# AC servo motor with holding brake and resolver, for a robot arm axis

**Who needs it**
- Builders of small six-axis industrial robots. They fit the motor to the lower-arm gearbox and keep spares for the field.
- They want one sealed unit that drives the axis, reports its angle and holds the arm when power fails.

**Ratings**
- 4 N m continuous, 11 N m peak, 4,000 rpm, both directions
- Drive: 230 V, 325 V bus, limited to 14 A
- Holding torque without current: 9 N m cold, 8 N m at 100 °C; release supply 24 V, at most 1 A
- Bearing life: 15,000 h at rated torque and speed
- IEC 60034-1, thermal class F

**What it must fit**
- Flat gearbox seat with a 70 mm opening and four M6 threads on a 100 mm circle
- The fitter sets the gear mesh by shifting the motor on its seat, 0.4 mm any way
- The gearbox's first wheel needs a driving pinion of 10 teeth, normal module 1.25, 20° pressure angle, 20° left-hand helix and profile shift 0.4, lying 26 to 40 mm in front of the seat
- Gearbox oil up to 80 °C stands at the seat and must stay there
- Robot harness: nine-way D-sub for the two-pole resolver (6 V, 5 kHz); nine-way rectangular plug, pitch 5.08 mm, for everything else

**Size and mass, without leads**
- At most 240 mm behind the seat, inside a 115 mm square about the shaft
- At most 7.5 kg

**Service**
- The resolver's angle can be reset without opening the winding space

**Business**
- 1,500 a year
- Works cost: at most €450, tooling included over three years
- We are a mid-sized motor maker with machining, grinding, gear cutting, presswork, winding and assembly. Regular suppliers cover castings, forgings, profiles, plastics, sheet metal, heat treatment, coatings and catalogue parts.

# The design

## What the pinion does to the motor

The pitch diameter is 10 × 1.25 / cos 20° = 13.3 mm. At 11 N m the tangential force is 2 × 11,000 / 13.3 = 1,654 N. With the separating force, the shaft sees about 1,800 N across and 600 N along, in either direction. At 4 N m these are 645 N and 219 N.

The pinion's middle is 33 mm in front of the seat, so it overhangs every bearing. That load, the 240 mm length and the brake's small air gap settle most of the layout.

## Layout

| Choice | Taken | Alternative | Why it loses |
|---|---|---|---|
| Machine | Permanent-magnet synchronous | Induction | At about half the air-gap shear it needs twice the stack, and nearly 300 mm behind the seat |
| Brake type | Permanent-magnet, 76 mm flange | Spring-applied | Typically about 100 mm across for this torque; the neck between the mounting screws has a 78 mm bore |
| Brake place | Beside the fixed front bearing | Behind the rear bearing | Over 150 mm and 80 K, aluminium outgrows steel by about 0.14 mm, more than half the 0.25 mm gap |
| Pinion | Cut on the shaft | Pressed onto a 7 mm stub | The stub bends at 1,800 × 7 × 32 / (π × 7³), about 370 MPa, before any notch |
| Body | Extruded tube between cast shields | One cast pot | It needs a long core, a deep bore and a cored wire channel; the profile brings the channel with it |

## Torque inside a 115 mm square

A 90 mm stack in a 3 mm wall gives a 96 mm body. With a 50 mm bore and 80 mm length, rated shear in the gap is 4 / (2π × 0.025² × 0.08) = 12.7 kPa, reasonable for a motor cooled only by its skin.

There are six poles and 18 slots, each with 36 turns of two 0.75 mm wires. The stack is skewed by one slot pitch against cogging. I estimate 0.79 N m per ampere warm, so 11 N m takes 13.9 A. Cold, the motor needs an estimated 219 V at full speed. Both margins are thin.

Surface magnets 2.95 mm thick sit between ribs on a laminated core. At 4,000 rpm each pulls outward with 0.0087 × 0.0227 × 419² = 35 N. A 0.3 mm glass bandage holds them at 6 × 35 / (2π × 20 × 0.3) = 5.6 MPa, against several hundred for such tape, and leaves 0.5 mm of running clearance. A thin steel sleeve would hold them too, but would add eddy losses.

The stack is shrunk into the housing by 0.1 mm. Aluminium grows away from it at about 117 °C: 0.1 / (90 × 11.5 × 10⁻⁶) = 97 K above the shop. A dog-point screw in a keyway of the stack therefore takes the torque, 11 / 0.044 = 250 N.

## Shaft and bearings

The pinion's tip is 16.8 mm, so a 17 mm shaft lets seal and bearing pass over the teeth. Where the first step starts, 40 mm from the load, bending is 1,774 × 40.4 × 32 / (π × 16.98³) = 149 MPa. The 11 mm neck where the hob runs out behind the teeth sees about 140 MPa: 1,774 × 11 × 32 / (π × 11.3³). From there to the brake there is no groove, and both steps are blended slopes. With notches I estimate 220 MPa at the press fits, against an endurance limit of about 430 MPa, still to be tested.

The front bearing carries 645 × 204.5 / 149 = 885 N at the rating. With the thrust, its equivalent load is 0.93 kN. A 6304 gives (16.8 / 0.93)³ million turns, about 24,600 h; I count on 20,000 h with the wave washer's 90 N, magnetic pull and rotor weight, running equally both ways. With torque always one way, the washer can add to the thrust: 0.56 × 885 + 1.88 × 309 = 1.08 kN, or about 15,700 h before pull and weight. A 6204, at 13.5 kN, stays below 14,000 h. The rear 6202 floats against a wave washer.

The brake's flange clamps the front outer ring with four M3 screws, 150 N each at peak thrust. A pressed retainer holds the inner ring and brake hub against the shaft's shoulder. Its grip is about 3.7 kN: 108 MPa × 283 mm² × 0.12.

## Setting the brake gap

Two half-ring shims between bearing and brake set the 0.25 mm gap. They slide in from the side while the rotor is still on the bench, where a feeler gauge reaches. No dimension of the shield enters the gap.

## A seat that must slide and still seal

The flange has no spigot. Its 7 mm holes over M6 screws let it move 0.5 mm any way. An 80 × 3 O-ring lies in a face groove between the 70 mm opening and the screw holes, squeezed by 0.7 of 3 mm. A 17 × 35 × 7 FKM lip seal faces the oil.

The 86 mm neck leaves 2 mm beside M6 heads. There are 39 mm between flange and collar for inserting screws.

## Pieces at 1,500 a year

| Piece | Count | Material | Process |
|---|---|---|---|
| Front, rear shield | 1 each | Aluminium A356 | Sand-cast, machined, painted |
| Housing | 1 | Aluminium 6063-T6 | Extruded, bored, tapped, painted |
| Stator, rotor lamination | 160 each | M400-50A | Stamped |
| Shaft | 1 | 16MnCr5 | Turned, hobbed, case-hardened, ground |
| End plate | 2 | Aluminium 6061-T6 | Turned, drilled |
| Bandage ring | 2 | Stainless 303 | Turned |
| Bearing retainer | 1 | 42CrMo4 | Turned |
| Brake shim | 2 | DC01 | Laser-cut |
| Resolver clamp | 3 | 11SMnPb30 | Turned, zinc-plated |
| Resolver cover | 1 | PA6-GF30 | Injection-moulded |
| Nameplate | 1 | Aluminium 5052-H32 | Laser-cut |

The €450 decides the shields' process. A die for the front shield needs slides round its neck, and 4,500 motors in three years are few to carry it. A sand pattern with a ring core costs far less. The same limit makes brake, resolver, magnets, bearings, seals and plugs bought parts.

Sand casting asks for draft and generous radii. Extrusion asks for one section throughout, so screw ribs and wire channel run the full length.

## Two leads that stay apart

Three phase wires, two brake wires, two thermistor wires and an earth wire go to the power plug. The brake wires pass the stack in the channel under the housing's flat top, in a sleeve bedded in the front shield. The earth wire starts at a bare flat on the rear shield. A clip on the cover takes the pull.

The resolver's six wires leave through a notch in its own cover and never enter the winding space.

## Assembly and service

1. Wind and varnish the stator, then shrink it into the housing.
2. Build the rotor with magnets, bandage, brake and bearings, and set the brake gap.
3. Screw the rotor into the front shield, then fit the lip seal.
4. Guide the housing over the rotor and fit the rear shield.
5. Fit the resolver, set its angle, and close the cover.

To reset the resolver, the fitter removes three cover screws and loosens three clamps.

## Check against the brief

| Target | Verdict |
|---|---|
| 4 and 11 N m, 4,000 rpm, within 230 V and 14 A | To be tested; estimates leave little margin, so saturation at 14 A has to be worked out first |
| Holding 9 N m cold, 8 N m hot | To be tested; bought to that rating |
| Release at 24 V, at most 1 A | Current met: 18 W / 24 V = 0.75 A; release when hot to be tested |
| 15,000 h bearing life | Not shown for torque one way: 15,700 h less pull and weight. These and the grease life when hot have to be worked out; a shortfall needs a larger front bearing |
| IEC 60034-1, class F | To be tested; class H wire, aramid paper, 150 °C thermistors |
| Seat, 0.4 mm shift | Met if both hole patterns' errors together stay within 0.1 mm: 0.5 mm |
| Pinion data and position | Data and position met; the teeth have their full height over only 10.6 of the 14 mm. Open until the buyer gives the wheel's width and tooth stress is worked out |
| Oil kept at the seat | To be tested |
| Harness plugs | Type, nine ways and 5.08 mm pitch met; pin order and brake polarity to be asked of the buyer |
| 240 mm behind the seat | Met: 217.4 mm over the cable clip |
| 115 mm square | Met: 97.2 mm wide; 51 mm above the axis over the nameplate rivets, 49.6 mm below |
| 7.5 kg | Met by estimate: 6.6 kg |
| Resolver reset | Met |
| €450 | Not costed; needs suppliers' prices, shop hours and tooling before release |
| Sealed unit | Not met yet: housing, shield and cover joints need gaskets or sealant, and both leads tight entries; the buyer must name the IP class |

Trade-offs, the first three still open:
- The pinion's flanks stay as hobbed and hardened, without honing or crowning, so noise and contact need a test.
- The front bearing keeps about 0.1 mm of axial play, which the brake gap must absorb; holding and release at both ends of that play have to be worked out.
- A hard knock on the shaft can upset that gap, hence the transport cap.
- The brake releases only with the right polarity.
- The body overlaps the line of the mounting screws' keys, so the fitter needs a short-arm or ball-end key.

## An arm that hangs on a knocked brake

The transport cap is off during fitting, and a knock then can leave the brake's gap too wide to hold the arm. I therefore release the motor only for robots whose controller tests the closed brake after each fitting. The test loads the brake to its rated torque, with the arm just clear of a prop that would catch it, and locks the axis out if the brake slips. A sheet packed with every motor, spares included, tells the fitter to prop the arm and run it. The brief doesn't say whether the builders' controllers have this test, so the release is still open.

design.py (build123d, millimetres) builds the pieces and their assembly, and ends with product, the parts list, where each made piece names the folder of its shop programs. Its other words: bodies: what moves as one, the first standing still; joins: how the copies of a body hold; joints: a tree, each at 0 in the pose drawn; after: joints that move first; holds_by: the pair that keeps a setting, or hand, or load; loose: taken away before the rest moves; flexible: thin and springy; stops: copies that meet at the end of a range; cables: drawn only; order: each copy with the way it comes from, and how far; show: about six seconds of the product at work; bends: pressed aside as the other moves; part_of: the larger machine; yearly: how many are made in a year; spec: the ratings, loads, sizes and flows of such a product; drives: what moves each axis. Part 1 of 3:

FILE: design.py
"""AC servo motor with holding brake and resolver, for axis 2 of an industrial robot.

Each piece is built about its own z axis, which is the motor's axis; its y axis points up.
Sizes that end in _AT are measured from the flange face toward the rear.
"""
import math

from build123d import *


# ---- outline that housing and shields share
BODY_D = 96
TOP_W, TOP_H = 54, 49  # flat top: width, height above the axis
TOP_CORNER_R = 3.5
RIB_W = 9  # foot of the two lower screw ribs; their inner sides, at 45 degrees
BLEND_R = 2
SHIELD_PROUD = 0.6  # the cast shields stand over the extrusion
SCREW_X, SCREW_Y = 23, 45
DRAFT, POCKET_DRAFT = 1, 2
LEAD_IN = 0.5
AXIS_HEIGHT = TOP_H + SHIELD_PROUD

# ---- threads: diameter, pitch, tap drill, clearance hole
M3, M4, M5, M8 = (3, 0.5, 2.5, 3.4), (4, 0.7, 3.3, 4.5), (5, 0.8, 4.2, 5.5), (8, 1.25, 6.8, 9)
DRILL_POINT = 140

# ---- dowels that clock the shields and the brake, ISO 2338 3 x 10
DOWEL_D, DOWEL_L, DOWEL_IN, DOWEL_DRILL = 3, 10, 6, 2.8
DOWEL_TIGHT, DOWEL_SLIP = (2.98, DOWEL_IN), (3.03, 4.5)  # reamed diameter and depth
DOWEL_CHIP_ROOM = 0.5
DOWEL_XY = (17, 45.3)

# ---- front shield
FLANGE_W, FLANGE_T, FLANGE_CORNER_D = 92, 8, 117
MOUNT_PCD, MOUNT_HOLE = 100, 7  # IEC 60072 FF100
ORING_D, ORING_CORD = 80, 3
ORING_GROOVE_D, ORING_GROOVE_W, ORING_GROOVE_DEPTH = 80.8, 3.8, 2.3  # ISO 3601-2 face groove: 1% stretch, 23% squeeze
DISH_INNER_D, DISH_OUTER_D, DISH_DEPTH, DISH_SLOPE, DISH_R = 44, 73, 4.5, 30, 3
NECK_D = 86
COLLAR_AT, COLLAR_CORNER_R = 47, 2.5
HOUSING_AT, HOUSING_L = 59, 114
SEAL_AT, SEAL_OD, SEAL_W = 1.5, 35, 7  # DIN 3760 A 17 x 35 x 7
SEAL_WEB_D, SEAL_OVERSIZE, SEAL_LIP_GRIP = 33, 0.2, 0.5
FRONT_BEARING_AT, FRONT_BEARING = 15, (20, 52, 15, 30.3)  # 6304, for 20,000 h at the rating: bore, outside, width, inner ring
ABUTMENT_D, ABUTMENT_RELIEF = 45, 1  # the shoulder touches the outer ring only
BRAKE_SEAT_AT = 31.4  # the brake's flange stops short of this face, so that its screws clamp the outer ring
NECK_BORE, NECK_BORE_END_AT, CAST_R = 78, 50, 3
LEAD_NOTCH_W, LEAD_NOTCH_AT, LEAD_NOTCH_FROM = 3.2, 53.5, 39  # grips the brake's sleeve where it crosses the spigot
SHIELD_BORE, SPIGOT_L = 85, 3
SPIGOT_PLAY = 0.08

# ---- housing
STATOR_D, STATOR_SHRINK = 90, 0.1  # shrunk in wet with a retaining compound for 200 C, which fills the joint when heat eases the fit
HOUSING_BORE, EXTRUDED_BORE = 89, 88
CHANNEL_ANGLE, CHANNEL_R, CHANNEL_W = 106, 46.6, 4.5  # way for the brake's sleeve
LOCK_ANGLE, LOCK_SCREW_L = 70, 8  # under the nameplate; its dog stands in the stack's keyway, clocks it and takes its torque
LOCK_DOG_D, LOCK_DOG_L = 3.5, 2.5  # ISO 4028 M5
SHIELD_TAP_DEPTH, SHIELD_DRILL_DEPTH = 15, 18
FRONT_SCREW_L, REAR_SCREW_L = 25, 20
PLATE_AT, PLATE_L, PLATE_W, PLATE_T, PLATE_R = 113, 24, 52, 0.46, 1
RIVET_X, RIVET_D, RIVET_L, RIVET_HEAD_D, RIVET_HEAD_H = 22.5, 2.6, 5, 4.4, 1.5  # the ridged shank at its mean size
RIVET_BORE = 1.5
RIVET_HOLE, RIVET_HOLE_DEPTH, PLATE_HOLE = 2.5, 5.5, 3
STICKER_AT, STICKER_X, STICKER_L, STICKER_W, STICKER_T = 97, 1.5, 5.5, 20, 0.1

# ---- rear shield; its own z = 0 is the housing's rear face
REAR_AT = HOUSING_AT + HOUSING_L
REAR_L, REAR_LUG_T, REAR_EDGE_R = 13, 8, 1.5
OUTLET_W, SPOT_FACE_D, SPOT_FACE_DEPTH = 35, 10, 0.5
REAR_WALL, REAR_HUB_D, REAR_HUB_L = 5, 52, 9
HUB_NOSE_D, HUB_CONE = 45, (-3, 1.5)  # the hub narrows inside the winding head
OUTLET_POCKET_W, OUTLET_POCKET_H = 18, 45.5
GROMMET_X, GROMMET_Y, GROMMET_SEAT_D, GROMMET_WEB = -8, 38, 13, 1.5
BACK_FLAT_DEPTH = 1.5  # seats of the grommet and the earth lug
POWER_GROMMET = dict(hole=8, bore=5, outside=11, lip=1.5)
REAR_BEARING_AT, REAR_BEARING = 166, (15, 35, 11, 21.4)  # 6202: bore, outside, width, inner ring
WAVE_OD, WAVE_ID, WAVE_T, WAVE_H, WAVE_PRESS = 34.6, 28, 0.5, 2, 0.3
REAR_WEB_D = 26
TAIL_PCD, TAIL_TAP_DEPTH, TAIL_DRILL_DEPTH = 44, 8.5, 10  # clamp and cover screws
CLAMP_ANGLES, COVER_ANGLES = (0, 120, 240), (60, 180, 300)
EARTH_X, EARTH_Y, EARTH_SCREW_L = 39, 0, 8
EARTH_FLAT_W, EARTH_FLAT_REACH, EARTH_BOSS_D, EARTH_BOSS_H = 9, 15, 10, 3.5  # bare flat for the lug, boss behind it
LOCK_WASHER = (7.6, 4.1, 0.9)  # DIN 127 B, pressed flat

# ---- stator
STACK_AT, SHEET_T, SHEETS = 75, 0.5, 160
STACK_L = SHEETS * SHEET_T
STATOR_BORE, SLOTS = 50, 18
SLOT_PITCH = 360 / SLOTS
SKEW = SLOT_PITCH
STATOR_TURN = -SKEW / 2  # of the stack's front face; its middle is unturned
TOOTH_W, SLOT_MOUTH, SLOT_FROM, SLOT_TO, SLOT_R = 4.6, 2.2, 26, 38.5, 1.5
WELD_NOTCHES, WELD_NOTCH_D, WELD_ANGLE = 6, 2.5, 30
STACK_KEYWAY_W, STACK_KEYWAY_DEPTH = 3.7, 2  # behind a tooth, at LOCK_ANGLE
LINER_T, LINER_CUFF, VARNISH = 0.25, 2.5, 0.06
WEDGE_T, WEDGE_LAP = 0.3, 3  # a U whose legs lie inside the liner
HEAD_ID, HEAD_OD, HEAD_FROM, HEAD_TO, HEAD_R = 56, 80, 4, 15, 1.5
PHASE_GAP, PAPER_T = 0.3, 0.25  # aramid paper between the phases and round each head
COIL_SIDE_OVER, COIL_NECK_W = 2.8, 3
LACING_T, LACING_W = 0.4, 1.6
THERMISTOR_D, THERMISTOR_L, THERMISTOR_ANGLES = 2.5, 8, (170, 150, 130)  # one bead buried in each phase
STAR_D, STAR_L, STAR_ANGLE = 4, 8, 230
PHASE_LEAD_ANGLE = 70

# ---- rotor
AIR_GAP, BANDAGE_T, MAGNET_T, GLUE = 0.5, 0.3, 2.95, 0.05
ROTOR_D = STATOR_BORE - 2 * AIR_GAP
MAGNET_D = ROTOR_D - 2 * BANDAGE_T
CORE_D = MAGNET_D - 2 * (MAGNET_T + GLUE)
POLES, MAGNET_ARC, MAGNETS_IN_ROW = 6, 50, 4
MAGNET_L = STACK_L / MAGNETS_IN_ROW
RIB_BETWEEN_W, RIB_BETWEEN_H = 3.6, 0.8  # on the core, between the rows of magnets
CORE_BORE, CORE_PRESS = 22, 0.02
TONGUE_W, TONGUE_H, CORE_KEYWAY_W, CORE_KEYWAY_DEPTH, CORE_KEYWAY_MOUTH = 5.9, 1.7, 6, 2, 8
TIE_RODS, TIE_PCD, TIE_HOLE, TIE_ROD_L, NUT_H = 3, 34, 3.1, 93, 2.4
END_PLATE_L, END_PLATE_WEB, END_PLATE_HOLLOW = 7, 3, 43
END_PLATE_RAMP, END_PLATE_LAND, END_PLATE_PLAY = (1, 2), 1.5, 0.04
RING_BORE, RING_L, RING_LIP, RING_LIP_D, RING_SHRINK = 47, 5, 0.8, 44, 0.05
BANDAGE_SEAT_D = RING_BORE - 2 * BANDAGE_T

# ---- brake: permanent magnet, 9 N m cold and 8 at 100 C, 24 V; its flange is also the front bearing's cap
FRONT_BEARING_END_AT = FRONT_BEARING_AT + FRONT_BEARING[2]
SHIM_OD, SHIM_ID, SHIM_T, SHIM_SPLIT = 51.8, 45, 0.76, 0.1  # two halves, slid in from the side and then shut in by the bearing's bore; packs of 0.6 to 0.92, in steps of 0.08, set the gap
NOSE_D, NOSE_L = 51.5, 1
BRAKE_AT, BRAKE_L, BRAKE_D, BRAKE_BORE = FRONT_BEARING_END_AT + SHIM_T + NOSE_L, 18, 64, 34
BRAKE_FLANGE_D, BRAKE_FLANGE_T, BRAKE_PILOT_L, BRAKE_PILOT_PLAY = 76, 4, 3, 0.04
BRAKE_PCD, BRAKE_SCREWS, BRAKE_SCREW_L, BRAKE_TAP_DEPTH, BRAKE_DRILL_DEPTH, BRAKE_DOWEL_ANGLE = 70, 4, 10, 8, 10, 45
BRAKE_MAGNET = (62, 52, 1.2)  # magnetised along the axis; the only link between the flange and the outer pole
POLE_BACK_T, BYPASS = 3, 2.5  # the gap matches magnet to coil: with the coil on, the magnet's flux crosses it and leaves the armature
COIL_ID, COIL_OD, COIL_L = 44, 58, 9
ARMATURE_AT, ARMATURE_T, BRAKE_GAP = BRAKE_AT + BRAKE_L, 3.5, 0.25
LEAF_OD, LEAF_ID, LEAF_T, LEAF_PCD = 54, 40, 0.6, 47
LEAF_RIVET_D, LEAF_HEAD_D, LEAF_HEAD_H, LEAF_HEAD_ROOM = 3, 5.5, 1.2, 0.5
HUB_AT, HUB_L, HUB_D, HUB_FLANGE_D, HUB_BORE = FRONT_BEARING_END_AT, 27, 32, 56, 22
HUB_FLANGE_AT = ARMATURE_AT + ARMATURE_T + BRAKE_GAP + LEAF_T
HUB_KEY = dict(w=6, l=14, in_shaft=3.5, in_hub=2.8, edge=0.3)  # DIN 6885 A 6 x 6 x 14

# ---- resolver, size 15
RESOLVER_AT, RESOLVER_L, RESOLVER_D, RESOLVER_BODY_D, RESOLVER_RIM = 181.5, 16, 36.8, 33.5, 4
RESOLVER_STATOR_BORE, RESOLVER_ROTOR_D, RESOLVER_BORE = 21, 20.4, 9.52
RESOLVER_KEY = dict(w=2, l=8, in_shaft=1.2, in_hub=1, edge=0.2)  # DIN 6885 A 2 x 2 x 8
CLAMP_D, CLAMP_FOOT_D, CLAMP_LIP_T, CLAMP_SCREW_L = 10, 6.6, 2, 10
CLAMP_TRAVEL = 0.2  # the foot is short: the screw tips the clamp onto its heel, and the lip squeezes the rim

# ---- resolver cover
COVER_D, COVER_END_AT, COVER_EDGE_R = 62, 209, 2.5
COVER_SEAT_DEPTH, COVER_PLAY, COVER_WALL = 1.5, 0.3, 2
COVER_AT = REAR_AT + REAR_L - COVER_SEAT_DEPTH
COVER_L = COVER_END_AT - COVER_AT
COVER_BOSS_D, COVER_FILLET, COVER_SCREW_L, MOULD_DRAFT = 6.2, 1, 30, 0.6
WIRE_ANGLE, WIRE_AT = 80, 191.5  # the resolver's lead leaves by a notch in the cover's rim, and never enters the motor
SIGNAL_GROMMET = dict(hole=6.4, bore=4.4, outside=9.4, lip=1.5, panel=2.4)
NOTCH_DRAFT = 3
WASHER, CLIP_SCREW_L = (7, 3.2, 0.5), 35  # ISO 7089 M3

# ---- shaft
SHAFT_D, SHAFT_END_AT = 17, -40
PINION_L, PINION_TEETH, MODULE, HELIX, SHIFT, PRESSURE_ANGLE = 14, 10, 1.25, -20, 0.4, 20
TOOTH_DEPTH, CASE_DEPTH = 2.25 * MODULE, 0.2 * MODULE
RUN_OUT_D, RUN_OUT_L, RUN_OUT_SLOPE, RUN_OUT_R = 11, 6, 30, 16
PITCH_D = PINION_TEETH * MODULE / math.cos(math.radians(HELIX))
PINION_D = PITCH_D + 2 * MODULE * (1 + SHIFT)
BEARING_PRESS, SLIP, BALL_SHARE = 0.005, 0.02, 0.6
STEP_SLOPE, STEP_R, HUB_STEP_R, SHOULDER_R = 30, 6, 3, 1  # the steps that the tooth force bends are blended, and there is no groove
RETAINER_D, RETAINER_L, RETAINER_PRESS = 29, 5, 0.04  # pressed home, it holds inner ring and brake hub against the shaft's shoulder
SHAFT_COLLAR_D, SHAFT_SHOULDER_D, SHAFT_TAIL_D = 27, 20, 12
RESOLVER_SEAT_L, RELIEF_D, RELIEF_W, TAIL_END_AT = 13, 6.2, 2.5, 205.5
CENTRE_D = 3.5
HUB_KEY_AT, RESOLVER_KEY_AT = HUB_AT + HUB_L / 2 + 1, RESOLVER_AT + RESOLVER_SEAT_L / 2
CAP_TIP_AT, CAP_L, CAP_MOUTH_D, CAP_WAIST_D, CAP_TIP_D, CAP_TIP_R = -43, 28, 21.6, 21.2, 19.6, 3.5
CAP_END_T, CAP_GRIP = 2, 0.3  # the soft cap is stretched over the teeth

# ---- plugs and leads
DSUB_FLANGE, DSUB_HOLES, DSUB_HOLE = (30.8, 12.5, 0.8), 25, 3.05  # IEC 60807-3, shell size E
DSUB_FRONT, DSUB_BACK, DSUB_SHEET = (17.8, 9.2, 5.9), (19.3, 10.7, 3.6), 0.4
DSUB_INSERT, DSUB_PITCH, DSUB_ROWS, DSUB_PIN_D = (15.5, 7.5, 10.5), 2.77, 2.84, 1
PLUG_W, PLUG_BODY_L, PLUG_L, PLUG_WALL, PLUG_PITCH, PLUG_PIN_D, PLUG_SLOT = 17, 20, 33, 1, 5.08, 1.6, 4
PLUG_KEY, EARTH_PIN_LEAD = (2, 1.2), 2  # polarising ribs in the shroud; the earth pin makes first
PLUG_LATCH_H, PLUG_BARB_H, PLUG_LUG = 1, 2, (3, 1.5, 3)
SLEEVE_D, SLEEVE_BORE = 4.6, 3.8
BRAKE_SLEEVE_D, BRAKE_SLEEVE_BORE = 3.2, 2.5
BUNDLE_D, POWER_SLEEVE_D, POWER_SLEEVE_L, POWER_SLEEVE_Y = 4.8, 6.4, 18, 25  # shrunk and bonded onto all eight wires
CLIP_D, CLIP_W, CLIP_T, CLIP_HOLE, CLIP_REACH = 6, 10, 1.2, 4.4, 11  # P-clip that squeezes the power sleeve
TIE_BUNDLE_D, TIE_W, TIE_T, TIE_HEAD = 2.9, 2.5, 1, (5, 3.6, 4.7)  # cable tie on the resolver's wires
PHASE_WIRE, SMALL_WIRE, SIGNAL_WIRE = 1.6, 1.2, 0.9
LUG_D, LUG_HOLE, LUG_T, LUG_REACH, LUG_BARREL_D, LUG_BARREL_L = 8, 4.3, 0.75, 6.2, 3.3, 4.8

SLEEVE_BEND = (9, 42.5, 201)
SLEEVE_WAY = [(11, 43, 216), (8, 37.5, 228), (2, 29.5, 231.5), (-4, 22, 233)]
POWER_BEND_AT, POWER_RUN = 194, (31, -18)  # the power lead's first bend, and its run down the cover's back
EARTH_WAY = [(39, 16, 186.2), (36, 30, 204)]
BRAKE_WAY = [(32, 42), (36.6, 42), (36.6, 50), (46.9, 60.3), (46.9, 162), (43, 172.5)]  # radius, z
BRAKE_BEND_R, BUNDLE_BEND_R, PLUG_FAN_L, LEAD_RISE = 4.4, 7.5, 11, 5.1
PHASE_LAY, EARTH_LAY, BRAKE_LAY, THERMISTOR_LAY = [(1.6, 300), (0, 0), (1.6, 60)], (1.6, 0), [(1.8, 112), (1.8, 157)], [(1.8, 248), (1.8, 203)]  # radius, angle in the bundle
PHASE_PINS, EARTH_PIN, BRAKE_PINS, THERMISTOR_PINS, DSUB_WAYS = (1, 4, 5), 2, (8, 7), (0, 3), (0, 1, 2, 7, 6, 5)  # the contact that each wire goes to

MOTOR = Location(Plane.YZ.shift_origin((0, 0, AXIS_HEIGHT)))
SIGNAL_PLUG = Location((-28, 12, 231), (36, -57, 71))
POWER_PLUG = Location((-3, -11, 234), (-34, -11, -150))
SHIELD_SCREWS = [(x, y) for y in (SCREW_Y, -SCREW_Y) for x in (SCREW_X, -SCREW_X)]
FROM_BELOW = (Align.CENTER, Align.CENTER, Align.MIN)


def polar(radius, angle):
    return radius * math.cos(math.radians(angle)), radius * math.sin(math.radians(angle))


def tan(angle):
    return math.tan(math.radians(angle))


def half_section(points):
    """The face to revolve about z, through (diameter, z) or (diameter, z, corner radius)."""
    with BuildSketch() as section:
        with BuildLine():
            Polyline(*[(p[0] / 2, p[1]) for p in points], close=True)
        make_face()
        for d, z, radius in (p for p in points if len(p) == 3):
            fillet(section.vertices().sort_by_distance((d / 2, z, 0))[0], radius)
    return Plane.XZ * section.sketch.face()


def ring(outside, bore, length):
    with BuildPart() as part:
        with BuildSketch():
            Circle(outside / 2)
            Circle(bore / 2, mode=Mode.SUBTRACT)
        extrude(amount=length)
    return part.part


def blind_hole(drill, depth, thread=0, thread_depth=0):
    """A drilled hole from z = 0 downward, with its point, and its thread at the major diameter."""
    mouth = [(thread, 0), (thread, -thread_depth), (drill, -thread_depth)] if thread else [(drill, 0)]
    with BuildPart() as hole:
        revolve(half_section([(0, 0), *mouth, (drill, -depth), (0, -depth - drill / 2 / tan(DRILL_POINT / 2))]), Axis.Z)
    return hole.part


def dowel_hole(fit):
    reamed, depth = fit
    return blind_hole(DOWEL_DRILL, depth + DOWEL_CHIP_ROOM, reamed, depth)


def drafted(outline, height):
    """The outline drawn up from z = 0, narrowing by the casting's draft."""
    with BuildPart() as block:
        extrude(outline, height, dir=(0, 0, 1))
        draft(block.faces().filter_by(lambda face: abs(face.normal_at().Z) < 0.1), Plane.XY, DRAFT)
    return block.part


def body_outline(proud, corner):
    """Round body with the flat top and the two lower ribs."""
    side, foot, heel = TOP_W / 2 + proud, -TOP_H - proud, TOP_W / 2 - RIB_W
    with BuildSketch() as rib:
        Polygon((side, 0), (0, 0), (0, foot + heel), (heel, foot), (side, foot), align=None)
        fillet(rib.vertices().group_by(Axis.Y)[0], corner)
    with BuildSketch() as outline:
        Circle(BODY_D / 2 + proud)
        RectangleRounded(TOP_W + 2 * proud, TOP_H + proud, corner, align=(Align.CENTER, Align.MIN))
        add(rib.sketch)
        mirror(about=Plane.YZ)
        fillet([v for v in outline.vertices() if abs(math.hypot(v.X, v.Y) - BODY_D / 2 - proud) < 1e-3 and abs(v.Y) > TOP_H / 2], BLEND_R)
    return outline.sketch.face()


# ---------------------------------------------------------------- frame

def flange_outline():
    with BuildSketch() as outline:
        Rectangle(FLANGE_W, FLANGE_W)
        Circle(FLANGE_CORNER_D / 2, mode=Mode.INTERSECT)
    return outline.sketch.face()


def dish_section(over=0):
    """The cast dish in the flange face, carried on through `over` of stock."""
    top, floor = 2 * over * tan(DISH_SLOPE), 2 * DISH_DEPTH * tan(DISH_SLOPE)
    return half_section([(DISH_INNER_D - top, -over), (DISH_OUTER_D + top, -over), (DISH_OUTER_D - floor, DISH_DEPTH, DISH_R), (DISH_INNER_D + floor, DISH_DEPTH, DISH_R)])


SEAL_SEAT = [(SEAL_OD + 2 * LEAD_IN, 0), (SEAL_OD, 2 * LEAD_IN), (SEAL_OD, SEAL_AT + SEAL_W), (SEAL_WEB_D, SEAL_AT + SEAL_W)]
FRONT_BORES = [
    (SHIELD_BORE, HOUSING_AT + SPIGOT_L), (SHIELD_BORE, NECK_BORE_END_AT + (SHIELD_BORE - NECK_BORE) / 2), (NECK_BORE, NECK_BORE_END_AT),
    (NECK_BORE, BRAKE_SEAT_AT + BRAKE_PILOT_L + (NECK_BORE - BRAKE_FLANGE_D) / 2), (BRAKE_FLANGE_D, BRAKE_SEAT_AT + BRAKE_PILOT_L), (BRAKE_FLANGE_D, BRAKE_SEAT_AT),
    (FRONT_BEARING[1] + 2 * LEAD_IN, BRAKE_SEAT_AT), (FRONT_BEARING[1], BRAKE_SEAT_AT - LEAD_IN), (FRONT_BEARING[1], FRONT_BEARING_AT),
    (ABUTMENT_D, FRONT_BEARING_AT), (ABUTMENT_D, FRONT_BEARING_AT - ABUTMENT_RELIEF), (SEAL_WEB_D, FRONT_BEARING_AT - ABUTMENT_RELIEF)]
BRAKE_PLACES = [polar(BRAKE_PCD / 2, k * 360 / BRAKE_SCREWS) for k in range(BRAKE_SCREWS)]
BRAKE_DOWEL_XY = polar(BRAKE_PCD / 2, BRAKE_DOWEL_ANGLE)
LEAD_NOTCH_TO = CHANNEL_R + (CHANNEL_W - LEAD_NOTCH_W) / 2
FRONT_SPIGOT_D = HOUSING_BORE - SPIGOT_PLAY


def make_front_shield():
    with BuildPart() as shield:
        with Locations(Location((0, 0, FLANGE_T), (180, 0, 0))):
            add(drafted(flange_outline(), FLANGE_T))
        Cylinder(NECK_D / 2, COLLAR_AT, align=FROM_BELOW)
        with Locations((0, 0, COLLAR_AT)):
            add(drafted(body_outline(SHIELD_PROUD, COLLAR_CORNER_R), HOUSING_AT - COLLAR_AT))
        with Locations((0, 0, HOUSING_AT)):
            Cylinder(FRONT_SPIGOT_D / 2, SPIGOT_L, align=FROM_BELOW)
        chamfer(shield.faces().sort_by(Axis.Z)[-1].edges(), LEAD_IN)
        revolve(dish_section(), Axis.Z, mode=Mode.SUBTRACT)
        add(ring(ORING_GROOVE_D + 2 * ORING_GROOVE_W, ORING_GROOVE_D, ORING_GROOVE_DEPTH), mode=Mode.SUBTRACT)
        revolve(half_section([(0, 0), *SEAL_SEAT, *FRONT_BORES[::-1], (0, HOUSING_AT + SPIGOT_L)]), Axis.Z, mode=Mode.SUBTRACT)
        with Locations(*[(*xy, BRAKE_SEAT_AT) for xy in BRAKE_PLACES]):
            add(blind_hole(M3[2], BRAKE_DRILL_DEPTH, M3[0], BRAKE_TAP_DEPTH), mode=Mode.SUBTRACT)
        with Locations((*BRAKE_DOWEL_XY, BRAKE_SEAT_AT)):
            add(dowel_hole(DOWEL_TIGHT), mode=Mode.SUBTRACT)
        with Locations((*DOWEL_XY, HOUSING_AT)):
            add(dowel_hole(DOWEL_SLIP), mode=Mode.SUBTRACT)
        with BuildSketch(Plane.XY.offset(LEAD_NOTCH_AT)), PolarLocations((LEAD_NOTCH_FROM + LEAD_NOTCH_TO) / 2, 1, CHANNEL_ANGLE):
            SlotCenterToCenter(LEAD_NOTCH_TO - LEAD_NOTCH_FROM, LEAD_NOTCH_W)
        extrude(amount=HOUSING_AT + SPIGOT_L - LEAD_NOTCH_AT, mode=Mode.SUBTRACT)
        with PolarLocations(MOUNT_PCD / 2, 4, 45):
            Cylinder(MOUNT_HOLE / 2, FLANGE_T, align=FROM_BELOW, mode=Mode.SUBTRACT)
        with Locations(*[(x, y, COLLAR_AT) for x, y in SHIELD_SCREWS]):
            Cylinder(M5[3] / 2, HOUSING_AT - COLLAR_AT, align=FROM_BELOW, mode=Mode.SUBTRACT)
    return shield.part


def housing_section():
    """The extruded profile, with a wire channel under its flat top."""
    with BuildSketch() as section:
        add(body_outline(0, TOP_CORNER_R))
        Circle(EXTRUDED_BORE / 2, mode=Mode.SUBTRACT)
        with PolarLocations(CHANNEL_R - CHANNEL_W / 2, 1, CHANNEL_ANGLE):
            SlotCenterToCenter(CHANNEL_W, CHANNEL_W, mode=Mode.SUBTRACT)
    return section.sketch.face()


HOUSING_BORES = [(STATOR_D + 2 * LEAD_IN, HOUSING_L), (STATOR_D, HOUSING_L - LEAD_IN), (STATOR_D, STACK_AT - HOUSING_AT),
                 (HOUSING_BORE, STACK_AT - HOUSING_AT), (HOUSING_BORE, LEAD_IN), (HOUSING_BORE + 2 * LEAD_IN, 0)]


def lock_plane(radius):
    """Square to the lock screw, at that radius."""
    return Plane((*polar(radius, LOCK_ANGLE), STACK_AT + STACK_L / 2 - HOUSING_AT), z_dir=(*polar(1, LOCK_ANGLE), 0))


def make_housing():
    with BuildPart() as housing:
        extrude(housing_section(), HOUSING_L)
        revolve(half_section([(0, HOUSING_L), *HOUSING_BORES, (0, 0)]), Axis.Z, mode=Mode.SUBTRACT)
        with Locations(*[Location((x, y, z), (flip, 0, 0)) for x, y in SHIELD_SCREWS for z, flip in ((0, 180), (HOUSING_L, 0))]):
            add(blind_hole(M5[2], SHIELD_DRILL_DEPTH, M5[0], SHIELD_TAP_DEPTH), mode=Mode.SUBTRACT)
        with Locations(Location((*DOWEL_XY, 0), (180, 0, 0)), Location((*DOWEL_XY, HOUSING_L))):
            add(dowel_hole(DOWEL_TIGHT), mode=Mode.SUBTRACT)
        with Locations(*[Location((x, TOP_H, PLATE_AT - HOUSING_AT), (-90, 0, 0)) for x in (RIVET_X, -RIVET_X)]):
            add(blind_hole(RIVET_HOLE, RIVET_HOLE_DEPTH), mode=Mode.SUBTRACT)
        with BuildSketch(lock_plane(EXTRUDED_BORE / 2)):
            Circle(M5[0] / 2)
        extrude(amount=2 * LOCK_SCREW_L, mode=Mode.SUBTRACT)
    return housing.part


def rear_body(over=0):
    """The rear shield's cast outside: round body, lead outlet and lugs, with `over` of stock on its joint face."""
    with BuildSketch() as back:
        Circle(BODY_D / 2 + SHIELD_PROUD)
        RectangleRounded(OUTLET_W, TOP_H + SHIELD_PROUD, COLLAR_CORNER_R, align=(Align.CENTER, Align.MIN))
    with BuildPart() as body:
        with Locations((0, 0, -over)):
            add(drafted(back.sketch.face(), REAR_L + over))
            fillet(body.faces().sort_by(Axis.Z)[-1].edges(), REAR_EDGE_R)
            add(drafted(body_outline(SHIELD_PROUD, TOP_CORNER_R + SHIELD_PROUD), REAR_LUG_T + SPOT_FACE_DEPTH + over))
    return body.part


def rear_room(bore, over=0):
    """The cast room for the wiring round the rear bearing hub and the earth boss, with the pocket behind the lead outlet."""
    floor, mouth = REAR_L - REAR_WALL, -REAR_HUB_L - over
    spread = (floor - mouth) * tan(POCKET_DRAFT)
    with BuildPart() as room:
        with BuildSketch(Plane.XY.offset(mouth)) as outline:
            Circle(bore / 2 + spread)
            with Locations((GROMMET_X, 0)):
                RectangleRounded(OUTLET_POCKET_W + 2 * spread, OUTLET_POCKET_H + spread, CAST_R + 1 + spread, align=(Align.CENTER, Align.MIN))
        extrude(amount=floor - mouth, taper=POCKET_DRAFT)
        foot = REAR_HUB_D + 2 * (floor - HUB_CONE[1]) * tan(POCKET_DRAFT)
        nose = HUB_NOSE_D - 2 * (HUB_CONE[0] - mouth) * tan(POCKET_DRAFT)
        revolve(half_section([(0, mouth), (nose, mouth), (HUB_NOSE_D, HUB_CONE[0], CAST_R), (REAR_HUB_D, HUB_CONE[1], CAST_R), (foot, floor), (0, floor)]), Axis.Z, mode=Mode.SUBTRACT)
        fillet(room.faces().sort_by(Axis.Z)[-1].edges(), BLEND_R)
        with Locations((EARTH_X, EARTH_Y, floor - EARTH_BOSS_H)):
            Cone(EARTH_BOSS_D / 2, EARTH_BOSS_D / 2 + EARTH_BOSS_H, EARTH_BOSS_H, align=FROM_BELOW, mode=Mode.SUBTRACT)
    return room.part


REAR_SPIGOT_D = STATOR_D - SPIGOT_PLAY
REAR_ROOM_D = SHIELD_BORE - 1
WAVE_AT = REAR_BEARING_AT + REAR_BEARING[2]
FLOATING_BORE = REAR_BEARING[1] + SLIP
BEARING_POCKET = [(FLOATING_BORE + 2 * LEAD_IN, -REAR_HUB_L), (FLOATING_BORE, LEAD_IN - REAR_HUB_L),
                  (FLOATING_BORE, WAVE_AT + WAVE_H - REAR_AT), (REAR_WEB_D, WAVE_AT + WAVE_H - REAR_AT)]
BACK_FLAT = REAR_L - BACK_FLAT_DEPTH
EARTH_FLAT = [(EARTH_X, EARTH_Y), (EARTH_X, EARTH_Y + EARTH_FLAT_REACH)]
TAIL_SEATS = [(COVER_D + COVER_PLAY, REAR_L), (COVER_D + COVER_PLAY, COVER_AT - REAR_AT), (RESOLVER_D + 2 * LEAD_IN, COVER_AT - REAR_AT),
              (RESOLVER_D, COVER_AT - REAR_AT - LEAD_IN), (RESOLVER_D, RESOLVER_AT - REAR_AT), (REAR_WEB_D, RESOLVER_AT - REAR_AT)]


def make_rear_shield():
    with BuildPart() as shield:
        add(rear_body())
        revolve(half_section([(0, 0), (REAR_SPIGOT_D, 0), (REAR_SPIGOT_D, LEAD_IN - SPIGOT_L), (REAR_SPIGOT_D - 2 * LEAD_IN, -SPIGOT_L),
                              (REAR_HUB_D + 2, -SPIGOT_L), (REAR_HUB_D + 2, -REAR_HUB_L), (0, -REAR_HUB_L)]), Axis.Z)
        add(rear_room(REAR_ROOM_D), mode=Mode.SUBTRACT)
        revolve(half_section([(0, -REAR_HUB_L), *BEARING_POCKET, *TAIL_SEATS[::-1], (0, REAR_L)]), Axis.Z, mode=Mode.SUBTRACT)
        with Locations(*[(x, y, REAR_L) for x, y in SHIELD_SCREWS]):
            CounterBoreHole(M5[3] / 2, SPOT_FACE_D / 2, REAR_L - REAR_LUG_T, REAR_L)
        with Locations((GROMMET_X, GROMMET_Y, REAR_L)):
            CounterBoreHole(POWER_GROMMET["hole"] / 2, GROMMET_SEAT_D / 2, BACK_FLAT_DEPTH, REAR_WALL)
        with Locations((GROMMET_X, GROMMET_Y, BACK_FLAT - GROMMET_WEB)):
            Cylinder(GROMMET_SEAT_D / 2, REAR_WALL, align=(Align.CENTER, Align.CENTER, Align.MAX), mode=Mode.SUBTRACT)
        with BuildSketch(Plane.XY.offset(BACK_FLAT)), Locations((EARTH_X, EARTH_Y + EARTH_FLAT_REACH / 2)):
            SlotCenterToCenter(EARTH_FLAT_REACH, EARTH_FLAT_W, rotation=90)
        extrude(amount=BACK_FLAT_DEPTH, mode=Mode.SUBTRACT)
        with Locations((EARTH_X, EARTH_Y, REAR_L)):
            Hole(M4[0] / 2, REAR_WALL + EARTH_BOSS_H)
        with Locations(*[(*polar(TAIL_PCD / 2, a), COVER_AT - REAR_AT) for a in CLAMP_ANGLES + COVER_ANGLES]):
            add(blind_hole(M3[2], TAIL_DRILL_DEPTH, M3[0], TAIL_TAP_DEPTH), mode=Mode.SUBTRACT)
        with Locations(Location((*DOWEL_XY, 0), (180, 0, 0))):
            add(dowel_hole(DOWEL_SLIP), mode=Mode.SUBTRACT)
    return shield.part


def cover_outside():
    top = COVER_D - 2 * COVER_L * tan(DRAFT)
    with BuildPart() as outside:
        revolve(half_section([(0, 0), (COVER_D, 0), (top, COVER_L, COVER_EDGE_R), (0, COVER_L)]), Axis.Z)
    return outside.part


def cover_room():
    """The inside of the resolver cover, less its three screw bosses."""
    depth = COVER_L - COVER_WALL
    with BuildPart() as room:
        with BuildSketch():
            Circle(COVER_D / 2 - COVER_WALL)
            with Locations(*[polar(TAIL_PCD / 2, a) for a in COVER_ANGLES]):
                Circle(COVER_BOSS_D / 2, mode=Mode.SUBTRACT)
        extrude(amount=depth, taper=MOULD_DRAFT)
        fillet(room.faces().sort_by(Axis.Z)[-1].edges(), COVER_FILLET)
    return room.part


def cover_screw_hole():
    with BuildPart() as hole:
        Cone(M3[3] / 2 + COVER_L * tan(MOULD_DRAFT), M3[3] / 2, COVER_L, align=FROM_BELOW)
    return hole.part


def arch(width, foot):
    """A half round on the origin, whose sides spread by the notch's draft down to `foot` below it."""
    x, y = polar(width / 2, NOTCH_DRAFT)
    spread = x + (y + foot) * tan(NOTCH_DRAFT)
    with BuildSketch() as shape:
        with BuildLine():
            ThreePointArc((x, y), (0, width / 2), (-x, y))
            Polyline((-x, y), (-spread, -foot), (spread, -foot), (x, y))
        make_face()
    return shape.sketch.face()


def lead_plane(radius, z):
    """Square to the resolver's lead, at that radius; its y points to the rear."""
    return Plane((*polar(radius, WIRE_ANGLE), z), x_dir=(*polar(1, WIRE_ANGLE + 90), 0), z_dir=(*polar(1, WIRE_ANGLE), 0))


def cover_notch():
    with BuildPart() as notch:
        extrude(lead_plane(COVER_D / 2 - 2 * COVER_WALL, WIRE_AT - COVER_AT) * arch(SIGNAL_GROMMET["hole"], WIRE_AT - COVER_AT), 3 * COVER_WALL, dir=(*polar(1, WIRE_ANGLE), 0))
    return notch.part


def make_resolver_cover():
    with BuildPart() as cover:
        add(cover_outside())
        add(cover_room(), mode=Mode.SUBTRACT)
        with Locations(*[polar(TAIL_PCD / 2, a) for a in COVER_ANGLES]):
            add(cover_screw_hole(), mode=Mode.SUBTRACT)
        add(cover_notch(), mode=Mode.SUBTRACT)
    return cover.part


CLAMP_AT = COVER_AT + CLAMP_TRAVEL
CLAMP_FOOT_H = RESOLVER_AT + RESOLVER_RIM - CLAMP_AT
CLAMP_PROFILE = [(CLAMP_FOOT_D, 0), (CLAMP_FOOT_D, CLAMP_FOOT_H), (CLAMP_D, CLAMP_FOOT_H), (CLAMP_D, CLAMP_FOOT_H + CLAMP_LIP_T)]


def make_resolver_clamp():
    with BuildPart() as clamp:
        revolve(half_section([(M3[3], 0), *CLAMP_PROFILE, (M3[3], CLAMP_FOOT_H + CLAMP_LIP_T)]), Axis.Z)
    return clamp.part


def make_nameplate():
    with BuildPart() as plate:
        with BuildSketch():
            RectangleRounded(PLATE_W, PLATE_L, PLATE_R)
            with GridLocations(2 * RIVET_X, 0, 2, 1):
                Circle(PLATE_HOLE / 2, mode=Mode.SUBTRACT)
        extrude(amount=PLATE_T)
    return plate.part


def make_test_sticker():
    with BuildPart() as sticker:
        with BuildSketch():
            RectangleRounded(STICKER_W, STICKER_L, PLATE_R / 2)
        extrude(amount=STICKER_T)
    return sticker.part


def make_drive_screw():
    with BuildPart() as screw:
        revolve(half_section([(RIVET_BORE, -RIVET_L), (RIVET_D - LEAD_IN, -RIVET_L), (RIVET_D, LEAD_IN - RIVET_L), (RIVET_D, 0), (RIVET_HEAD_D, 0),
                              (RIVET_HEAD_D, RIVET_HEAD_H, RIVET_HEAD_H - 0.3), (RIVET_BORE, RIVET_HEAD_H)]), Axis.Z)
    return screw.part


# ---------------------------------------------------------------- stator

def slot_shape(inset=0):
    """A slot on +x, between teeth with parallel sides."""
    side = lambda r: r * tan(SLOT_PITCH / 2) - (TOOTH_W / 2 + inset) / math.cos(math.radians(SLOT_PITCH / 2))
    near, far = SLOT_FROM + inset, SLOT_TO - inset
    with BuildSketch() as slot:
        Polygon((near, -side(near)), (far, -side(far)), (far, side(far)), (near, side(near)), align=None)
        fillet(slot.vertices().group_by(Axis.X)[-1], SLOT_R - inset)
    return slot.sketch.face()


def slot_part(inset, start):
    """What lies in a slot beyond the radius `start`."""
    with BuildSketch() as part:
        add(slot_shape(inset))
        with Locations((start, 0)):
            Rectangle(SLOT_TO, SLOT_TO, align=(Align.MIN, Align.CENTER), mode=Mode.INTERSECT)
    return part.sketch.face()


def helical(section, start, length, rate):
    """A section drawn along z from `start`, turning `rate` degrees a millimetre; it is unturned at z = 0."""
    return Solid.extrude_linear_with_rotation(Location((0, 0, start), (0, 0, start * rate)) * section, (0, 0, 0), (0, 0, length), length * rate)


def skewed(section, over):
    """A section that follows the skewed slot, `over` past each end of the stack."""
    return helical(section, -over, STACK_L + 2 * over, SKEW / STACK_L)


def make_stator_lamination():
    with BuildPart() as lamination:
        with BuildSketch():
            Circle((STATOR_D + STATOR_SHRINK) / 2)
            Circle(STATOR_BORE / 2, mode=Mode.SUBTRACT)
            with PolarLocations(0, SLOTS):
                add(slot_shape(), mode=Mode.SUBTRACT)
            with PolarLocations(SLOT_FROM, SLOTS):
                Rectangle(2 * SLOT_MOUTH, SLOT_MOUTH, mode=Mode.SUBTRACT)
            with PolarLocations(STATOR_D / 2, WELD_NOTCHES, WELD_ANGLE):
                Circle(WELD_NOTCH_D / 2, mode=Mode.SUBTRACT)
            with PolarLocations(STATOR_D / 2, 1, LOCK_ANGLE):
                RectangleRounded(2 * STACK_KEYWAY_DEPTH, STACK_KEYWAY_W, SHEET_T / 2, mode=Mode.SUBTRACT)
        extrude(amount=SHEET_T)
    return lamination.part


LINED = VARNISH + LINER_T + VARNISH / 2
WEDGE_TO = SLOT_FROM + LINED + WEDGE_LAP


def make_slot_liner():
    """It runs on under both tooth tips, to the slot's mouth."""
    with BuildSketch() as section:
        add(slot_shape(VARNISH))
        add(slot_shape(VARNISH + LINER_T), mode=Mode.SUBTRACT)
        with Locations((SLOT_FROM, 0)):
            Rectangle(2 * SLOT_MOUTH, SLOT_MOUTH, mode=Mode.SUBTRACT)
    with BuildPart() as liner:
        add(skewed(section.sketch.face(), LINER_CUFF))
    return liner.part


def make_slot_wedge():
    with BuildSketch() as section:
        add(slot_shape(LINED))
        add(slot_shape(LINED + WEDGE_T), mode=Mode.SUBTRACT)
        add(slot_part(0, WEDGE_TO), mode=Mode.SUBTRACT)
    with BuildPart() as wedge:
        add(skewed(section.sketch.face(), LINER_CUFF))
    return wedge.part


def head_section(inner, outer, grow=0):
    """A winding head, or one phase of it, between two diameters."""
    inner, outer, radius = inner - 2 * grow, outer + 2 * grow, HEAD_R + grow
    return half_section([(inner, HEAD_FROM - grow, radius), (outer, HEAD_FROM - grow, radius), (outer, HEAD_TO + grow, radius), (inner, HEAD_TO + grow, radius)])


TIER_W = ((HEAD_OD - HEAD_ID) / 2 - 2 * PHASE_GAP) / 3
TIERS = [HEAD_ID / 2 + TIER_W / 2 + k * (TIER_W + PHASE_GAP) for k in range(3)]  # the middle radius of each phase's heads


def make_phase_winding(phase):
    """Phase 0, 1 or 2: three coils of 36 turns in every third slot."""
    # the wires are one solid, and each phase's heads lie in a tier of their own
    inner, outer = TIERS[phase] - TIER_W / 2, TIERS[phase] + TIER_W / 2
    neck_from, neck_to = inner + PHASE_GAP, min(outer - PHASE_GAP, SLOT_TO - 1)
    with BuildSketch() as side:
        add(slot_shape(LINED + WEDGE_T + VARNISH / 2))
        add(slot_part(LINED, WEDGE_TO + VARNISH))
    with BuildPart() as head:
        revolve(head_section(2 * inner, 2 * outer), Axis.Z)
    with BuildPart() as winding:
        with PolarLocations(0, POLES, phase * SLOT_PITCH):
            add(skewed(side.sketch.face(), COIL_SIDE_OVER))
        for end in (Location((0, 0, 0), (180, 0, 0)), Location((0, 0, STACK_L), (0, 0, SKEW))):
            with Locations(end):
                add(head.part)
        for z, turn in ((-HEAD_FROM, 0), (STACK_L + HEAD_FROM, SKEW)):
            with Locations((0, 0, z)), PolarLocations((neck_from + neck_to) / 2, POLES, phase * SLOT_PITCH + turn):
                Box(neck_to - neck_from, COIL_NECK_W, 2 * HEAD_R)
        with Locations((*polar(TIERS[phase], THERMISTOR_ANGLES[phase] - STATOR_TURN), STACK_L + HEAD_TO - THERMISTOR_L)):
            Cylinder(THERMISTOR_D / 2 + VARNISH / 2, THERMISTOR_L, align=FROM_BELOW, mode=Mode.SUBTRACT)
    return winding.part


def make_phase_paper(phase):
    """The separator between that phase's head and the next one's."""
    middle = TIERS[phase] + TIERS[phase + 1]
    return ring(middle + PAPER_T, middle - PAPER_T, HEAD_TO - HEAD_FROM)


def make_head_collar():
    """Paper round a laced head, from the stack to past the head's end."""
    bore = HEAD_OD + 2 * LACING_T + VARNISH
    return ring(bore + 2 * PAPER_T, bore, HEAD_TO + 1)


def make_lacing():
    """Tape round one winding head at every tooth, and from loop to loop."""
    with BuildPart() as loop:
        extrude(head_section(HEAD_ID, HEAD_OD, LACING_T), LACING_W / 2, both=True)
        extrude(head_section(HEAD_ID, HEAD_OD, VARNISH / 2), LACING_W, both=True, mode=Mode.SUBTRACT)
    with BuildPart() as lacing:
        with PolarLocations(0, SLOTS, SLOT_PITCH / 2):
            add(loop.part)
        with Locations((0, 0, (HEAD_FROM + HEAD_TO - LACING_W) / 2)):
            add(ring(HEAD_OD + 1.5 * LACING_T, HEAD_OD + 2 * VARNISH, LACING_W))
    return lacing.part


def make_bead(d, length):
    """A thermistor or a closed-end splice, about its middle."""
    with BuildPart() as bead:
        Cylinder(d / 2, length)
        fillet(bead.edges().filter_by(GeomType.CIRCLE), d / 5)
    return bead.part


# ---------------------------------------------------------------- rotor

def tooth_gap():
    """The gap between two involute teeth, on +x, as seen along the shaft."""
    angle = math.atan(tan(PRESSURE_ANGLE) / math.cos(math.radians(HELIX)))
    base, rim, root = PITCH_D / 2 * math.cos(angle), SHAFT_D / 2, PINION_D / 2 - TOOTH_DEPTH
    involute = lambda a: math.tan(a) - a
    half = lambda r: math.degrees((math.pi / 2 - 2 * SHIFT * tan(PRESSURE_ANGLE)) / PINION_TEETH - involute(angle) + involute(math.acos(min(base / r, 1))))
    radii = [root, *(base + (rim - base) * k / 4 for k in range(5))]
    with BuildSketch() as gap:
        with BuildLine():
            for side in (-1, 1):
                Spline(*[polar(r, side * half(r)) for r in radii])
            for r in (root, rim):
                ThreePointArc(polar(r, -half(r)), (r, 0), polar(r, half(r)))
        make_face()
    return gap.sketch.face()


def step_up(d, z, edge=LEAD_IN):
    return [(d - 2 * edge, z), (d, z + edge)]


def step_down(d, z, edge=LEAD_IN):
    return [(d, z - edge), (d - 2 * edge, z)]


PINION_END_AT = SHAFT_END_AT + PINION_L
COLLAR_FROM_AT, COLLAR_TO_AT = HUB_AT + HUB_L, STACK_AT - END_PLATE_WEB
CORE_END_AT = STACK_AT + STACK_L + END_PLATE_WEB + 2
FRONT_JOURNAL_D, REAR_JOURNAL_D = FRONT_BEARING[0] + BEARING_PRESS, REAR_BEARING[0] + BEARING_PRESS
SEAL_TRACK_D = SHAFT_D - SLIP
RETAINER_AT = FRONT_BEARING_AT - RETAINER_L
HUB_SEAT_D, CORE_SEAT_D, RESOLVER_SEAT_D = HUB_BORE - SLIP, CORE_BORE + CORE_PRESS, RESOLVER_BORE - SLIP
JOURNAL_AT = PINION_END_AT + RUN_OUT_L + (SEAL_TRACK_D - RUN_OUT_D) / 2 / tan(RUN_OUT_SLOPE)
RELIEF_AT = RESOLVER_AT + RESOLVER_SEAT_L
THREAD_AT = RELIEF_AT + RELIEF_W
PINION_BLANK = [*step_up(PINION_D, SHAFT_END_AT), (PINION_D, PINION_END_AT - (PINION_D - RUN_OUT_D) / 2), (RUN_OUT_D, PINION_END_AT), (RUN_OUT_D, PINION_END_AT + RUN_OUT_L, RUN_OUT_R)]
JOURNAL_STEP_L, HUB_STEP_L = ((large - small) / 2 / tan(STEP_SLOPE) for small, large in ((SEAL_TRACK_D, FRONT_JOURNAL_D), (FRONT_JOURNAL_D, HUB_SEAT_D)))
HUB_STEP_AT = FRONT_BEARING_END_AT + 1
SHAFT_FRONT = [
    (SEAL_TRACK_D, JOURNAL_AT), (SEAL_TRACK_D, RETAINER_AT - JOURNAL_STEP_L, STEP_R), (FRONT_JOURNAL_D, RETAINER_AT), (FRONT_JOURNAL_D, HUB_STEP_AT, HUB_STEP_R),
    (HUB_SEAT_D, HUB_STEP_AT + HUB_STEP_L), (HUB_SEAT_D, COLLAR_FROM_AT, SHOULDER_R), *step_up(SHAFT_COLLAR_D, COLLAR_FROM_AT, 0.3)]
SHAFT_REAR = [
    *step_down(SHAFT_COLLAR_D, COLLAR_TO_AT), (CORE_SEAT_D, COLLAR_TO_AT), (CORE_SEAT_D, CORE_END_AT - 2), (SHAFT_SHOULDER_D, CORE_END_AT),
    *step_down(SHAFT_SHOULDER_D, REAR_BEARING_AT, 0.3), (REAR_JOURNAL_D, REAR_BEARING_AT), *step_down(REAR_JOURNAL_D, WAVE_AT + 1), (SHAFT_TAIL_D, WAVE_AT + 1),
    (SHAFT_TAIL_D, RESOLVER_AT), (RESOLVER_SEAT_D, RESOLVER_AT), *step_down(RESOLVER_SEAT_D, RELIEF_AT, 0.3), (M8[0], RELIEF_AT), *step_down(M8[0], TAIL_END_AT, 0.8)]

CORE_KEY = dict(w=CORE_KEYWAY_W, l=REAR_BEARING_AT - STACK_AT + 2 * CORE_KEYWAY_W, in_shaft=CORE_KEYWAY_DEPTH)  # open to the rear, for the laminations' tongues
CORE_KEY_MOUTH = dict(w=CORE_KEYWAY_MOUTH, l=2 * CORE_KEYWAY_MOUTH, in_shaft=CORE_KEYWAY_DEPTH)  # leads the tongues in
KEYWAYS = [(HUB_KEY, HUB_BORE, HUB_KEY_AT), (RESOLVER_KEY, RESOLVER_BORE, RESOLVER_KEY_AT), (CORE_KEY, CORE_BORE, STACK_AT + (CORE_KEY["l"] - CORE_KEYWAY_W) / 2),
           (CORE_KEY_MOUTH, CORE_BORE, STACK_AT + STACK_L + 1 + CORE_KEYWAY_MOUTH)]


def key_seat(key, shaft_d, z):
    """The floor of a keyway on top of the shaft; x runs along the shaft."""
    return Plane((0, shaft_d / 2 - key["in_shaft"], z), x_dir=(0, 0, 1), z_dir=(0, 1, 0))


def make_shaft():
    centre_depth = CENTRE_D / 2 / tan(30)
    with BuildPart() as shaft:
        revolve(half_section([(0, SHAFT_END_AT), *PINION_BLANK, *SHAFT_FRONT, *SHAFT_REAR, (0, TAIL_END_AT)]), Axis.Z)
        with Locations((0, 0, SHAFT_END_AT)), PolarLocations(0, PINION_TEETH, 180 / PINION_TEETH):
            add(helical(tooth_gap(), -1, PINION_L + 2, math.degrees(2 * tan(HELIX) / PITCH_D)), mode=Mode.SUBTRACT)
        with Locations((0, 0, RELIEF_AT)):
            add(ring(SHAFT_COLLAR_D, RELIEF_D, RELIEF_W), mode=Mode.SUBTRACT)
        for key, d, z in KEYWAYS:
            with BuildSketch(key_seat(key, d, z)):
                SlotOverall(key["l"], key["w"])
            extrude(amount=key["w"], mode=Mode.SUBTRACT)
        for z, inward in ((SHAFT_END_AT, 1), (TAIL_END_AT, -1)):
            revolve(half_section([(0, z), (CENTRE_D, z), (0, z + inward * centre_depth)]), Axis.Z, mode=Mode.SUBTRACT)
    return shaft.part


RETAINER_BORE = FRONT_JOURNAL_D - RETAINER_PRESS
RETAINER_OUTSIDE = [(RETAINER_D, 0), *step_down(RETAINER_D, RETAINER_L, 0.3)]
RETAINER_INSIDE = [(RETAINER_BORE + 0.6, RETAINER_L), (RETAINER_BORE, RETAINER_L - 0.5), (RETAINER_BORE, 0)]


def make_bearing_retainer():
    with BuildPart() as retainer:
        revolve(half_section(RETAINER_OUTSIDE + RETAINER_INSIDE), Axis.Z)
    return retainer.part


def make_brake_shim():
    with BuildPart() as shim:
        with BuildSketch():
            Circle(SHIM_OD / 2)
            Circle(SHIM_ID / 2, mode=Mode.SUBTRACT)
            with Locations((0, SHIM_SPLIT / 2)):
                Rectangle(SHIM_OD, SHIM_OD, align=(Align.CENTER, Align.MIN), mode=Mode.INTERSECT)
        extrude(amount=SHIM_T)
    return shim.part


def make_rotor_lamination():
    with BuildPart() as lamination:
        with BuildSketch():
            Circle(CORE_D / 2)
            with PolarLocations(CORE_D / 2, POLES, 180 / POLES):
                RectangleRounded(2 * RIB_BETWEEN_H, RIB_BETWEEN_W, SHEET_T / 2)
            Circle(CORE_BORE / 2, mode=Mode.SUBTRACT)
            with Locations((0, CORE_BORE / 2)):
                RectangleRounded(TONGUE_W, 2 * TONGUE_H, LEAD_IN)
            with PolarLocations(TIE_PCD / 2, TIE_RODS):
                Circle(TIE_HOLE / 2, mode=Mode.SUBTRACT)
        extrude(amount=SHEET_T)
    return lamination.part


END_PLATE_BORE = CORE_SEAT_D + END_PLATE_PLAY
LAND_D, LAND_FROM = RING_BORE + RING_SHRINK, END_PLATE_L - END_PLATE_LAND
BANDAGE_SEAT = [(MAGNET_D, END_PLATE_RAMP[0]), (BANDAGE_SEAT_D, END_PLATE_RAMP[1]), (BANDAGE_SEAT_D, LAND_FROM)]
END_PLATE_OUTSIDE = [(MAGNET_D, 0), *BANDAGE_SEAT, (LAND_D, LAND_FROM + BANDAGE_T * 2), *step_down(LAND_D, END_PLATE_L, 0.3)]
END_PLATE_INSIDE = [(END_PLATE_HOLLOW, END_PLATE_L), (END_PLATE_HOLLOW, END_PLATE_WEB), (END_PLATE_BORE + 0.6, END_PLATE_WEB), (END_PLATE_BORE, END_PLATE_WEB - 0.3), (END_PLATE_BORE, 0)]


def make_end_plate():
    with BuildPart() as plate:
        revolve(half_section(END_PLATE_OUTSIDE + END_PLATE_INSIDE), Axis.Z)
        with PolarLocations(TIE_PCD / 2, TIE_RODS):
            Hole(TIE_HOLE / 2)
    return plate.part


RING_INSIDE = [(RING_BORE + 0.6, 0), (RING_BORE, 0.3), (RING_BORE, RING_L - RING_LIP), (RING_LIP_D, RING_L - RING_LIP), (RING_LIP_D, RING_L)]


def make_bandage_ring():
    with BuildPart() as band:
        revolve(half_section([(ROTOR_D, RING_L), (ROTOR_D, 0), *RING_INSIDE]), Axis.Z)
    return band.part


def make_magnet():
    with BuildPart() as magnet:
        revolve(Rot(0, 0, -MAGNET_ARC / 2) * half_section([(MAGNET_D - 2 * MAGNET_T, GLUE), (MAGNET_D, GLUE), (MAGNET_D, MAGNET_L - GLUE), (MAGNET_D - 2 * MAGNET_T, MAGNET_L - GLUE)]), Axis.Z, MAGNET_ARC)
    return magnet.part


def make_bandage():
    inside = [*((d, -z) for d, z in BANDAGE_SEAT[::-1]), *((d, STACK_L + z) for d, z in BANDAGE_SEAT)]
    with BuildPart() as bandage:
        revolve(half_section([*inside, *((d + 2 * BANDAGE_T, z) for d, z in inside[::-1])]), Axis.Z)
    return bandage.part


def make_cap():
    with BuildPart() as cap:
        revolve(half_section([(0, 0), (CAP_TIP_D, 0, CAP_TIP_R), (CAP_WAIST_D, 0.4 * CAP_L, CAP_L), (CAP_WAIST_D, 0.7 * CAP_L, CAP_L), (CAP_MOUTH_D, CAP_L, 1.5),
                              (SHAFT_D + LEAD_IN, CAP_L, LEAD_IN), (PINION_D - CAP_GRIP, CAP_L / 2), (PINION_D - CAP_GRIP, CAP_END_T, LEAD_IN), (0, CAP_END_T)]), Axis.Z)
    return cap.part


# ---------------------------------------------------------------- brake and resolver, bought

POLE_AT = BRAKE_AT + BRAKE_FLANGE_T + BRAKE_MAGNET[2]
HUB_RIVETS, ARMATURE_RIVETS = ([polar(LEAF_PCD / 2, first + 120 * k) for k in range(3)] for first in (0, 60))


def make_brake_field():
    """Flange and inner pole; the nose bears on the shims and the bearing's outer ring."""
    flange = BRAKE_FLANGE_D - BRAKE_PILOT_PLAY
    with BuildPart() as field:
        revolve(half_section([(BRAKE_BORE, 0), (SHIM_ID, 0), (SHIM_ID, -NOSE_L), (NOSE_D, -NOSE_L), (NOSE_D, 0), *step_up(flange, 0), (flange, BRAKE_FLANGE_T),
                              (COIL_ID, BRAKE_FLANGE_T), (COIL_ID, BRAKE_L), (BRAKE_BORE, BRAKE_L)]), Axis.Z)
        with Locations(*BRAKE_PLACES):
            Hole(M3[3] / 2)
        with Locations(BRAKE_DOWEL_XY):
            Hole(DOWEL_SLIP[0] / 2)
    return field.part


def make_brake_outer_pole():
    bore, length = COIL_ID + 2 * BYPASS, ARMATURE_AT - POLE_AT
    with BuildPart() as pole:
        revolve(half_section([(bore, 0), (BRAKE_D, 0), (BRAKE_D, length), (COIL_OD, length), (COIL_OD, POLE_BACK_T), (bore, POLE_BACK_T)]), Axis.Z)
    return pole.part


def make_brake_coil():
    return ring(COIL_OD, COIL_ID, COIL_L)


def make_brake_magnet():
    return ring(*BRAKE_MAGNET)


def leaf_rivet():
    """What stands out of a rivet that holds the flat spring on z = 0."""
    with BuildPart() as rivet:
        revolve(half_section([(0, 0), (LEAF_RIVET_D, 0), (LEAF_RIVET_D, LEAF_T), (LEAF_HEAD_D, LEAF_T), *step_down(LEAF_HEAD_D, LEAF_T + LEAF_HEAD_H), (0, LEAF_T + LEAF_HEAD_H)]), Axis.Z)
    return rivet.part


def make_brake_armature():
    with BuildPart() as armature:
        add(ring(BRAKE_D, HUB_D + 0.2, ARMATURE_T))
        with Locations(*[(*xy, ARMATURE_T) for xy in HUB_RIVETS]):
            Hole(LEAF_HEAD_D / 2 + LEAF_HEAD_ROOM, LEAF_HEAD_H + LEAF_HEAD_ROOM)
        with Locations(*[(*xy, ARMATURE_T) for xy in ARMATURE_RIVETS]):
            add(leaf_rivet())
    return armature.part
